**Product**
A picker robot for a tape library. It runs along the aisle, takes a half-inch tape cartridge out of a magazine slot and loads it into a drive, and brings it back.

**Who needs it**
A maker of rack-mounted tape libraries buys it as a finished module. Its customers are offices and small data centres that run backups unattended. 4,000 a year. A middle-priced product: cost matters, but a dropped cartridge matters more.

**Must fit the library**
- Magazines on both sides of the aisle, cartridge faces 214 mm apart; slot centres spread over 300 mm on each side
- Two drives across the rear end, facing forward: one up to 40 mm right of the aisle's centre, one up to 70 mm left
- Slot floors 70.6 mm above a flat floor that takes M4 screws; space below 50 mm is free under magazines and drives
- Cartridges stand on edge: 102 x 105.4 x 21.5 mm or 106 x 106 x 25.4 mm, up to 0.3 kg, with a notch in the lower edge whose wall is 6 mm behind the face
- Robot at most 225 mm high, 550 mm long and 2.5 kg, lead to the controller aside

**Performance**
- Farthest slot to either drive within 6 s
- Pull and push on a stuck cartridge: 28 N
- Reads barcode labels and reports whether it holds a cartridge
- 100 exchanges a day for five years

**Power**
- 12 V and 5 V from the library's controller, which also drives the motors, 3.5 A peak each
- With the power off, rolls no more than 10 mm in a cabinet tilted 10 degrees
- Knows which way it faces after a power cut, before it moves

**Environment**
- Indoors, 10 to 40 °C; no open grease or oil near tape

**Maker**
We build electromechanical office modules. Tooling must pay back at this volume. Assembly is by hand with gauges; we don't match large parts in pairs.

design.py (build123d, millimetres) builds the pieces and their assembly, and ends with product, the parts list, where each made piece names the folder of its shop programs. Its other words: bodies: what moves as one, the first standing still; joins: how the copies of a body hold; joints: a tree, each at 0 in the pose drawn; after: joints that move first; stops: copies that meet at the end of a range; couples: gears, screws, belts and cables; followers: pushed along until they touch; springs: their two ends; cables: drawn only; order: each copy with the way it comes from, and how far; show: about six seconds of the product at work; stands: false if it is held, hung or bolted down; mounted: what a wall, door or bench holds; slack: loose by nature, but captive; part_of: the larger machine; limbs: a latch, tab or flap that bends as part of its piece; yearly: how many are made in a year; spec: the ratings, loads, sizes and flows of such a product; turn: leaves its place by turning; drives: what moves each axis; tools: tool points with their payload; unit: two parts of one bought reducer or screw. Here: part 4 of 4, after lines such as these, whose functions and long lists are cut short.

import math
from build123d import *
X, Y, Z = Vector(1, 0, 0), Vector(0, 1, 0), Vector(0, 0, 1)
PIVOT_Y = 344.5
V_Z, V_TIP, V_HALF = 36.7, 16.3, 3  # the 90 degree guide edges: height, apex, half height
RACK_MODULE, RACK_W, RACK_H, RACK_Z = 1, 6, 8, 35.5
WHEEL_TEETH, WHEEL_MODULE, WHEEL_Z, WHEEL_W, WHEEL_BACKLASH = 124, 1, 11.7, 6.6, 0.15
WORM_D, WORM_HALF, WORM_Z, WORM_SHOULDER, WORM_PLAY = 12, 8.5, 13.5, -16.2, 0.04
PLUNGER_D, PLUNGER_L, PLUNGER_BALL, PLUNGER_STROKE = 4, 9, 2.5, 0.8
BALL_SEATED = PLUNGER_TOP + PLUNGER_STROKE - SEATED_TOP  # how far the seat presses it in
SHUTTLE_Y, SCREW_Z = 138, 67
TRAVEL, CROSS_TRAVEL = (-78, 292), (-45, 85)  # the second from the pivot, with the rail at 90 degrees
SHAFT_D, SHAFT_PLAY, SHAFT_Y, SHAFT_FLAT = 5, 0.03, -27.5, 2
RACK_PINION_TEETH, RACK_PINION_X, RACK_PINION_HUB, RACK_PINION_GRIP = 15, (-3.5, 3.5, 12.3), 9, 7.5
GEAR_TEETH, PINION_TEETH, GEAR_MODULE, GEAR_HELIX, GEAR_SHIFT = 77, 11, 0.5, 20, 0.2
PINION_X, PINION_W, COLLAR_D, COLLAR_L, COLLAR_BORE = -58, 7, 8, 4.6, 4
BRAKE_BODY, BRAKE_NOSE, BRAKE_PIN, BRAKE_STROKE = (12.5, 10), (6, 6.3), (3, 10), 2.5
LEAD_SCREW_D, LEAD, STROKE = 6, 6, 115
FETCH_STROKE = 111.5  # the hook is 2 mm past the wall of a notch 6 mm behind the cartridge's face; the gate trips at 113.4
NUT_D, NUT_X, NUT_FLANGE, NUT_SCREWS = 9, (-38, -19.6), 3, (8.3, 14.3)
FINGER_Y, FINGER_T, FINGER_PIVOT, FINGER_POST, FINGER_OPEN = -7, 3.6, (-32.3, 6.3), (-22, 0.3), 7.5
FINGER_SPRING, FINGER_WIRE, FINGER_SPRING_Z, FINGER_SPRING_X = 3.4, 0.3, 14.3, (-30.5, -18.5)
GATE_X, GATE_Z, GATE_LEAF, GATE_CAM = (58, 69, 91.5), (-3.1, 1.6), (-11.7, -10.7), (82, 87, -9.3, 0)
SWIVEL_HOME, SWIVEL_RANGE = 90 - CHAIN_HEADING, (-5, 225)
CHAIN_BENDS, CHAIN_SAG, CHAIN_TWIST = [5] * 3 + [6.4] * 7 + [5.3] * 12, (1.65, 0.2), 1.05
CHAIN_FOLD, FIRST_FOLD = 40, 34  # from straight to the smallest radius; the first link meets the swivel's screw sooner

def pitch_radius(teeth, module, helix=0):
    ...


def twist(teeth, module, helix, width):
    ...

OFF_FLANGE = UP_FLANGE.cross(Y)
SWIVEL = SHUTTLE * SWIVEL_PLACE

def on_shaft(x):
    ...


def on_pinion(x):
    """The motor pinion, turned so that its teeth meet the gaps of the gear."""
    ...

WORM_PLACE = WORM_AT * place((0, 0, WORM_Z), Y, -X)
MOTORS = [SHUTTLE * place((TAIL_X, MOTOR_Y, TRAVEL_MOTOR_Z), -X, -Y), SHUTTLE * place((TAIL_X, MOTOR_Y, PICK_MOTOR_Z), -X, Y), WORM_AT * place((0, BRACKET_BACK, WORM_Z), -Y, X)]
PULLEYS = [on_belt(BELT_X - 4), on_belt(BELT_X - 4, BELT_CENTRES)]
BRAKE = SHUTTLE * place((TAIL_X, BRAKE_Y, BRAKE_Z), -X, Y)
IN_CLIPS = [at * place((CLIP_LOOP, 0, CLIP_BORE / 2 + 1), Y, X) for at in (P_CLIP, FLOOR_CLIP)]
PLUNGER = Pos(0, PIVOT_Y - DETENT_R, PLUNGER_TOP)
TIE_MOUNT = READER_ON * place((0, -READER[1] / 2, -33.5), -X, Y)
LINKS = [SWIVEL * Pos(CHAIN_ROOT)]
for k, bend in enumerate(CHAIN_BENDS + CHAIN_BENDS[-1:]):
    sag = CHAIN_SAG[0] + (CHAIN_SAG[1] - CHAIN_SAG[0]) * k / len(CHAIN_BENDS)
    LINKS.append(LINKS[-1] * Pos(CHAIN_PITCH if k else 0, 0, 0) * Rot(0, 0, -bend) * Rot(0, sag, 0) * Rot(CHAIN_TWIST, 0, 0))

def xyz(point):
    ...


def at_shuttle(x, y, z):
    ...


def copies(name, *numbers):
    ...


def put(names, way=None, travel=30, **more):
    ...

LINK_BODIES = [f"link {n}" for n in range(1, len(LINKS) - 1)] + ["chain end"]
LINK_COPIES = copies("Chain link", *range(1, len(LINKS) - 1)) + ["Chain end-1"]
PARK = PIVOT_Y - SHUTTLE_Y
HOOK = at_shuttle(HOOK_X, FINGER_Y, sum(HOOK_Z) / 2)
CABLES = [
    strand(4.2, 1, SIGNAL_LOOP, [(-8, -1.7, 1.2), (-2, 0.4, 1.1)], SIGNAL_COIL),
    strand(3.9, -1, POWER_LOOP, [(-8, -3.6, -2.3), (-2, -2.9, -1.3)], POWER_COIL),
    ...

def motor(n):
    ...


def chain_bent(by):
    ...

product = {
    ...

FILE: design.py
    "bodies": {
        "ground": ["Base plate-1"],
        "detent": ["Detent ball-1"],
        "worm": ["Worm-1", "Motor rotor-3", "Set screw-3", "Worm washer-1", "Worm clip-1"],
        "track": ["Turning rail-1", "Hub-1", "Wheel-1", "Turning rack-1", "Dowel-8", *copies("Rack screw", 4, 5),
                  *[copy for name in ("Turning strip", "Detent button", "Wheel screw", "Wheel washer", "Pivot bearing outer") for copy in copies(name, 1, 2)]],
        "shuttle": ["Carriage-1", "Motor plate-1", "Near housing-1", "Far housing-1", "Gear side bush-1", "Flanged bush-2", "Brake solenoid-1", "Brake nut-1", "Belt-1", "Screw bearing outer-1",
                    "Nose bearing-1", "Cam gate-1", "Gate screw-1", "Shuttle board-1", "Strip board-1", "Signal socket-1", "Power socket-1", "Brake socket-1", "Signal plug-1", "Power plug-1", "Brake plug-1",
                    "Barcode reader-1", "Tie mount-1", "Cable tie-1", "P clip-1", "Clip washer-1", "Clip screw-1", "Clip nut-1", "Swivel nut-1", "Swivel sleeve-1", "Swivel screw-1", *copies("Washer", *range(1, 8)),
                    "Grip sleeve-1", "Harness tie-1", "Sensor tie-1", *copies("Shoe screw", *range(1, 9)),
                    *[copy for name in ("Shoe", "Motor screw", "Plate screw", "Housing screw", "Seat screw", "Board screw") for copy in copies(name, 1, 2, 3, 4)],
                    *[copy for name in ("Motor can", "Motor encoder", "Shoe set screw", "Pocket sensor", "Sensor screw", "Strip board screw", "Motor socket", "Side socket", "Motor plug", "Side plug",
                                        "Reader screw", "Strip board nut", "Motor ferrite") for copy in copies(name, 1, 2)]],
        "brake pin": ["Brake pin-1"],
        "cross shaft": ["Cross shaft-1", "Rack pinion-1", "Reduction gear-1", "E clip-1", "Circlip-1"],
        "travel rotor": ["Motor rotor-1", "Motor pinion-1", "Pinion collar-1", "Pinion screw-1"],
        "pick rotor": ["Motor rotor-2", "Motor pulley-1", "Set screw-1"],
        "lead screw": ["Lead screw-1", "Screw pulley-1", "Set screw-2", "Screw bearing inner-1", "Pulley spacer-1", "Nose clip-1"],
        "pusher": ["Pusher-1", "Lead nut-1", "Finger pin-1", "Finger spring-1", *copies("Nut screw", 1, 2)],
        "finger": ["Finger-1"],
        "swivel": ["Swivel-1", "Chain root-1", *copies("Chain screw", 1, 2), "Nut plate-1", "Root tie-1"],
        **{body: [copy] for body, copy in zip(LINK_BODIES[:-1], LINK_COPIES)},
        "chain end": ["Chain end-1", "Chain strap-1", "Coil strap-1", "Harness ferrite-1", "Signal plug-2", "Power plug-2"],
    },
    "joins": [
        ["Pivot post-1", "Base plate-1", "press"], *[[pin, "Base plate-1", "press"] for pin in copies("Stop pin", 1, 2)],
        *[[pin, "Base plate-1", "press"] for pin in copies("Dowel", *range(1, 7))], ["Dowel-7", "Fixed rail-1", "press"], ["Dowel-8", "Turning rail-1", "press"],
        *[[part, "Turning rail-1", "press"] for part in ("Hub-1", *copies("Detent button", 1, 2))], *[[f"Pivot bearing outer-{n}", "Hub-1", "press"] for n in (1, 2)],
        # Thread locker; the other machine screws without a spring washer get it too
        *[[screw, part, "glue"] for screw, part in (("Detent body-1", "Track support-1"), ("Set screw-1", "Motor pulley-1"), ("Set screw-2", "Screw pulley-1"), ("Set screw-3", "Worm-1"),
                                                    ("Pinion screw-1", "Pinion collar-1"), ("Pivot screw-1", "Pivot post-1"), ("Swivel screw-1", "Swivel nut-1"))],
        *[[f"{name} strip-{n}", f"{name} rail-1", "glue"] for name in ("Fixed", "Turning") for n in (1, 2)],
        ["Flanged bush-1", "Turn bracket-1", "press"], ["Gear side bush-1", "Carriage-1", "press"], ["Flanged bush-2", "Carriage-1", "press"],
        *[[gear, "Cross shaft-1", "press"] for gear in ("Rack pinion-1", "Reduction gear-1")],
        ["Screw bearing inner-1", "Lead screw-1", "press"],
        ["Finger pin-1", "Pusher-1", "press"],
        ["Tie mount-1", "Barcode reader-1", "glue"], ["Cable tie-1", "Tie mount-1", "tie"], ["Chain strap-1", "Chain end-1", "tie"], ["Root tie-1", "Chain root-1", "tie"],
        *[[f"Grip sleeve-{n}", f"P clip-{n}", "clamp"] for n in (1, 2)],
        # A plug is held by the grip of its sprung contacts, and pulls out by hand
        *[[f"{name} socket-{n}", other, how] for name, n in (("Signal", 1), ("Power", 1), ("Brake", 1), ("Motor", 1), ("Motor", 2), ("Side", 1), ("Side", 2))
          for other, how in (("Shuttle board-1", "solder"), (f"{name} plug-{n}", "press"))],
    ],
    "joints": [
        {"name": "turn", "type": "hinge", "on": "ground", "moves": "track", "at": [0, PIVOT_Y, WORM_Z], "axis": [0, 0, 1], "range": [0, 180], "after": {"brake": BRAKE_STROKE, "travel": PARK}},
        # The two stop screws end the travel at 0 and at 180 degrees. At 90 the rail's ends face the library's walls, and the code strips' limit marks stop the drive while all four shoes are on the rail.
        # After a power cut the track sensors tell the rail's angle before anything moves.
        {"name": "travel", "type": "slide", "on": "track", "moves": "shuttle", "at": [0, SHUTTLE_Y + SHAFT_Y, V_Z], "axis": [0, 1, 0], "range": list(TRAVEL), "after": {"brake": BRAKE_STROKE}},
        {"name": "pick", "type": "slide", "on": "shuttle", "moves": "pusher", "at": at_shuttle(NUT_X[0], 0, 0), "axis": [1, 0, 0], "range": [0, STROKE]},
        {"name": "finger", "type": "hinge", "on": "pusher", "moves": "finger", "at": at_shuttle(FINGER_PIVOT[0], FINGER_Y, FINGER_PIVOT[1]), "axis": [0, 1, 0], "range": [0, FINGER_OPEN]},
        {"name": "brake", "type": "slide", "on": "shuttle", "moves": "brake pin", "at": xyz(BRAKE), "axis": [1, 0, 0], "range": [0, BRAKE_STROKE]},
        {"name": "detent", "type": "slide", "on": "ground", "moves": "detent", "at": xyz(PLUNGER), "axis": [0, 0, -1], "range": [-BALL_SEATED, PLUNGER_STROKE - BALL_SEATED]},
        {"name": "worm", "type": "hinge", "on": "ground", "moves": "worm", "at": xyz(WORM_PLACE), "axis": [0, 1, 0]},
        {"name": "cross shaft", "type": "hinge", "on": "shuttle", "moves": "cross shaft", "at": xyz(on_shaft(0)), "axis": [1, 0, 0]},
        {"name": "travel rotor", "type": "hinge", "on": "shuttle", "moves": "travel rotor", "at": xyz(MOTORS[0]), "axis": [1, 0, 0]},
        {"name": "lead screw", "type": "hinge", "on": "shuttle", "moves": "lead screw", "at": at_shuttle(0, 0, 0), "axis": [1, 0, 0]},
        {"name": "pick rotor", "type": "hinge", "on": "shuttle", "moves": "pick rotor", "at": xyz(MOTORS[1]), "axis": [1, 0, 0]},
        {"name": "swivel", "type": "hinge", "on": "shuttle", "moves": "swivel", "at": xyz(SWIVEL), "axis": [0, 0, 1], "range": list(SWIVEL_RANGE), "after": chain_bent(min(CHAIN_BENDS)), "slack": True},
        *[{"name": f"chain {n}", "type": "hinge", "on": parent, "moves": body, "at": xyz(at), "axis": xyz(at.z_axis.direction), "range": [bend - (CHAIN_FOLD if n > 1 else FIRST_FOLD), bend], "slack": True}
          for n, (parent, body, at, bend) in enumerate(zip(["swivel"] + LINK_BODIES, LINK_BODIES, LINKS[1:], CHAIN_BENDS + CHAIN_BENDS[-1:]), 1)],
    ],
    "stops": [{"joint": "travel", "at": TRAVEL[0], "between": ["Carriage-1", "Stop screw-1"]}, {"joint": "travel", "at": TRAVEL[1], "between": ["Carriage-1", "Rear stop screw-1"]},
              {"joint": "finger", "at": 0, "between": ["Finger-1", "Pusher-1"]}, {"joint": "pick", "at": STROKE, "between": ["Lead nut-1", "Nose bearing-1"]},
              *[{"joint": "swivel", "at": at, "between": ["Swivel-1", half]} for at, half in zip(SWIVEL_RANGE, ("Far housing-1", "Near housing-1"))]],
    "couples": [
        {"follows": "worm", "drive": "turn", "ratio": -WHEEL_TEETH, "between": ["Worm-1", "Wheel-1"]},
        # The pinion runs on both racks
        {"follows": "cross shaft", "drive": "travel", "ratio": -math.degrees(1 / pitch_radius(RACK_PINION_TEETH, RACK_MODULE)), "between": ["Rack pinion-1", "Fixed rack-1"]},
        {"follows": "travel rotor", "drive": "cross shaft", "ratio": -GEAR_TEETH / PINION_TEETH, "between": ["Motor pinion-1", "Reduction gear-1"]},
        {"follows": "lead screw", "drive": "pick", "ratio": -360 / LEAD, "between": ["Lead screw-1", "Lead nut-1"], "unit": True},
        {"follows": "pick rotor", "drive": "lead screw", "between": ["Motor pulley-1", "Screw pulley-1"], "belt": "Belt-1"},
    ],
    "limbs": [{"name": "gate", "of": "Cam gate-1", "box": [[GATE_X[1] + 0.5, -13, -4], [GATE_X[2] + 1, -9, 2]], "at": at_shuttle(GATE_X[1] + 0.5, sum(GATE_LEAF) / 2, 0), "axis": [0, 0, -1], "range": [0, 5]}],
    "followers": [{"joint": "detent", "between": ["Detent ball-1", *copies("Detent button", 1, 2)], "toward": -1}, {"joint": "gate", "between": ["gate", "Finger-1"], "toward": -1}],
    "springs": [{"copy": "Finger spring-1", "from": ["finger", at_shuttle(FINGER_SPRING_X[0], FINGER_Y, FINGER_SPRING_Z)], "to": ["pusher", at_shuttle(FINGER_SPRING_X[1], FINGER_Y, FINGER_SPRING_Z)]}],
    "drives": [
        {"joint": "turn", "by": ["Motor can-3", "Motor rotor-3"], "rated": 0.43, "peak": 1.38, "speed": 150},  # 124 : 1, 32% with the thrust faces
        {"joint": "travel", "by": ["Motor can-1", "Motor rotor-1"], "rated": 8.5, "peak": 27, "speed": 400, "brake": True},  # 7 : 1 on a radius of 7.5, 83%
        {"joint": "pick", "by": ["Motor can-2", "Motor rotor-2"], "rated": 9, "peak": 28, "speed": 180},  # 1.5 : 1 on a lead of 6, 52%
        {"joint": "brake", "by": ["Brake solenoid-1", "Brake pin-1"], "rated": 0.5, "peak": 1.2, "speed": 50},
    ],
    "tools": [{"on": "Finger-1", "at": HOOK, "payload_kg": 0.3}],
    "cables": CABLES,
    "order": [
        put("Base plate-1"), put("Pivot post-1", -Z), put(copies("Stop pin", 1, 2), Z), put(copies("Dowel", 1, 2, 3, 4), Z), put(copies("Track sensor", 1, 2), Z), put(copies("Track sensor screw", 1, 2), Z),
        {"group": "support", "steps": [put("Track support-1"), put(["Detent body-1", "Detent ball-1"], -Z)]}, put("@support", Z), put(copies("Support screw", 1, 2), -Z),
        # Each bearing is pressed in by both its rings, over a mandrel that centres the spacer; the turntable then slides onto the post
        {"group": "turntable", "steps": [put("Turning rail-1"), put(["Hub-1", *copies("Detent button", 1, 2)], -Z), put("Dowel-8", Z), put(["Pivot bearing inner-2", "Pivot bearing outer-2"], -Z),
                                         put("Pivot spacer-1", -Z), put(["Pivot bearing inner-1", "Pivot bearing outer-1"], -Z), put("Wheel-1", -Z), put(copies("Wheel washer", 1, 2), -Z),
                                         put(copies("Wheel screw", 1, 2), -Z), put("Turning strip-1", -X), put("Turning strip-2", X)]},
        put("Pivot shim-1", Z), put("@turntable", Z), put("Pivot washer-1", Z), put("Pivot screw-1", Z), put("Turning rack-1", Z), put(copies("Rack screw", 4, 5), -Z, 45),
        {"group": "bushed worm", "steps": [put("Worm-1"), put("Flanged bush-1", -Y, 10)]},
        {"group": "turn drive", "steps": [put("Turn bracket-1"), put("@bushed worm", path=[[0, 5.6, 0], [0, 0, 30]]), put("Thrust washer-1", -Y, 10), put("Worm washer-1", -Y, 10), put("Worm clip-1", Z, 10),
                                          put(motor(3), Y), put(copies("Turn motor screw", 1, 2), -Y, 8), put("Set screw-3", Z, 10)]},
        put("@turn drive", X), put(copies("Dowel", 5, 6), -Z), put(copies("Bracket screw", 1, 2), -Z), put("Rear stop spacer-1", Z), put("Rear stop screw-1", Z, 40),
        {"group": "floor clip", "steps": [put("P clip-2"), put("Grip sleeve-2", -X, 12)]}, put("@floor clip", Z), put("Clip washer-2", Z), put("Clip screw-2", Z),
        {"group": "gripper", "steps": [put("Pusher-1"), put("Finger spring-1", -X), put("Finger-1", path=[[-3, 0, 0], [0, 0, -30]]), put("Finger pin-1", -Y, 15)]},
        {"group": "spindle", "steps": [put(["Lead screw-1", "Lead nut-1"]), put("@gripper", X, 140), put(copies("Nut screw", 1, 2), -X, 15), put(["Screw bearing inner-1", "Screw bearing outer-1"], -X),
                                       put("Nose bearing-1", X, 10), put("Nose clip-1", Z, 10)]},
        {"group": "near half", "steps": [put("Near housing-1"), put("Cam gate-1", Y), put("Gate screw-1", Y), put("Pocket sensor-1", -Y), put("Washer-1", -Y), put("Sensor screw-1", -Y)]},
        {"group": "main board", "steps": [put("Shuttle board-1"), put(["Signal socket-1", "Power socket-1", "Brake socket-1", "Side socket-1", *copies("Motor socket", 1, 2)], -Y), put("Side socket-2", Y)]},
        {"group": "picker", "steps": [put("Far housing-1"), put("Pocket sensor-2", Y), put("Washer-2", Y), put("Sensor screw-2", Y), put("@spindle", -Y), put("Swivel nut-1", -Y), put("@near half", -Y),
                                      put(copies("Housing screw", 1, 2, 3, 4), -Y), put("@main board", -Y, 40), put(copies("Washer", 3, 4, 5, 6), -Y), put(copies("Board screw", 1, 2, 3, 4), -Y),
                                      put("Barcode reader-1", path=[[0, 0, -1], [0, -50, 0]]), put(copies("Reader screw", 1, 2), Z)]},
        {"group": "drive plate", "steps": [put("Motor plate-1"), put(motor(1), X, 20), put(motor(2), X, 20), put(copies("Motor screw", 1, 2, 3, 4), -X), put(["Brake solenoid-1", "Brake pin-1"], X, 15),
                                           put("Brake nut-1", -X), put("Strip board-1", -X, 40), put(copies("Strip board screw", 1, 2), X), put(copies("Strip board nut", 1, 2), -X, 10)]},
        # The pulleys go onto their shafts with the belt round them; the pick motor is then drawn back in its slots and its screws are tightened
        {"group": "belt drive", "steps": [put("Motor pulley-1"), put("Screw pulley-1", Z), put("Belt-1", in_place="wound")]},

        {"group": "shuttle", "steps": [
            put("Carriage-1"), put("Gear side bush-1", -X), put("Flanged bush-2", -X, 10), put("@picker", Z), put(copies("Seat screw", 1, 2, 3, 4), -Z),
            put(copies("Shoe", 1, 2, 3, 4), -Z), put(copies("Shoe set screw", 1, 2), -X), put(copies("Shoe screw", *range(1, 9)), -Z)]},
        {"group": "fixed track", "steps": [
            put("Fixed rail-1"), put("Dowel-7", Z), put("Fixed rack-1", Z), put(copies("Rack screw", 1, 2, 3), -Z), put("Fixed strip-1", -X), put("Fixed strip-2", X), put("@shuttle", -Y, 170), put("Stop screw-1", Z),
            put("Rack pinion-1", path=[[0, 0, 16], [0, -50, 0]]), put("Cross shaft-1", -X, 80), put("E clip-1", Z, 15),
            put("@drive plate", -X, 60), put(copies("Plate screw", 1, 2), -Z), put(copies("Plate screw", 3, 4), -X), put("Pinion collar-1", -X), put("Reduction gear-1", -X), put("Circlip-1", -X),
            put("Motor pinion-1", -X, 16, lead=-360 * PINION_W / twist(PINION_TEETH, GEAR_MODULE, GEAR_HELIX, PINION_W), at=xyz(MOTORS[0])),
            put("Pinion screw-1", on_pinion(PINION_X).x_axis.direction, 8),
            put("Pulley spacer-1", -X), put("@belt drive", -X), put(copies("Set screw", 1, 2), PULLEYS[0].y_axis.direction * -1, 6),
            put("Swivel sleeve-1", Z), put("Swivel-1", Z), put("Washer-7", Z), put("Swivel screw-1", Z)]},
        put("@fixed track", Z), put(copies("Lock washer", 1, 2, 3, 4), Z, 45), put(copies("Rail screw", 1, 2, 3, 4), Z, 45),
        put("Chain root-1", Z), put("Nut plate-1", LINKS[0].y_axis.direction * -1, 10), put(copies("Chain screw", 1, 2), LINKS[0].y_axis.direction, 15),
        *[put(copy, in_place="opened") for copy in LINK_COPIES],  # the chain comes snapped together, and its cheeks spring over the root's
        {"group": "shuttle clip", "steps": [put("P clip-1"), put("Grip sleeve-1", IN_CLIPS[0].z_axis.direction, 12)]},
        put("@shuttle clip", OFF_FLANGE), put("Clip washer-1", OFF_FLANGE), put("Clip screw-1", OFF_FLANGE), put("Clip nut-1", -OFF_FLANGE, 5),
        put(["Signal plug-1", "Power plug-1", "Brake plug-1", *copies("Motor plug", 1, 2)], -Y, 6), put("Side plug-1", -Z, 6), put("Side plug-2", -X, 6),
        put("Tie mount-1", TIE_MOUNT.z_axis.direction, 3), put(["Cable tie-1", "Harness tie-1", "Sensor tie-1", "Root tie-1"], in_place="tied"),
        put(copies("Motor ferrite", 1, 2), -Y), put(["Signal plug-2", "Power plug-2", "Motor plug-3", "Side plug-3", "Harness ferrite-1"], Z, 15),
        put("Chain strap-1", in_place="wound"), put(["Coil strap-1", "Wide strap-1", *copies("Narrow strap", 1, 2)], -X),
    ],
    "show": [
        {"move": {"brake": BRAKE_STROKE}, "seconds": 0.2},
        {"move": {"travel": -50, **chain_bent(-1)}, "seconds": 0.6},
        {"move": {"pick": FETCH_STROKE}, "seconds": 0.7},
        {"move": {"pick": 0}, "seconds": 0.7},
        {"move": {"travel": PARK, "swivel": SWIVEL_HOME - 180, **chain_bent(min(CHAIN_BENDS))}, "seconds": 1},
        {"move": {"swivel": SWIVEL_HOME}, "seconds": 0.8},
        {"move": {"turn": 90, "swivel": SWIVEL_HOME - 90}, "seconds": 0.8},
        {"move": {"turn": 180, "swivel": SWIVEL_HOME - 180}, "seconds": 0.8},
        {"move": {"pick": STROKE}, "seconds": 0.7},
        {"move": {"finger": FINGER_OPEN}, "seconds": 0.1},
        {"move": {"pick": STROKE - 18}, "seconds": 0.2},
        {"move": {"finger": 0}, "seconds": 0.1},
        {"move": {"pick": 0}, "seconds": 0.6},
    ],
    "stands": False,
    "mounted": ["Base plate-1"],
    "part_of": "tape library",
    "spec": {"grams": 2000, "volts": 12,  # the mass is an estimate, with about 130 g of harness
             "loads": [{"on": "Finger-1", "newtons": 28, "way": [1, 0, 0], "at": HOOK}, {"on": "Pusher-1", "newtons": 28, "way": [-1, 0, 0]}]},
}
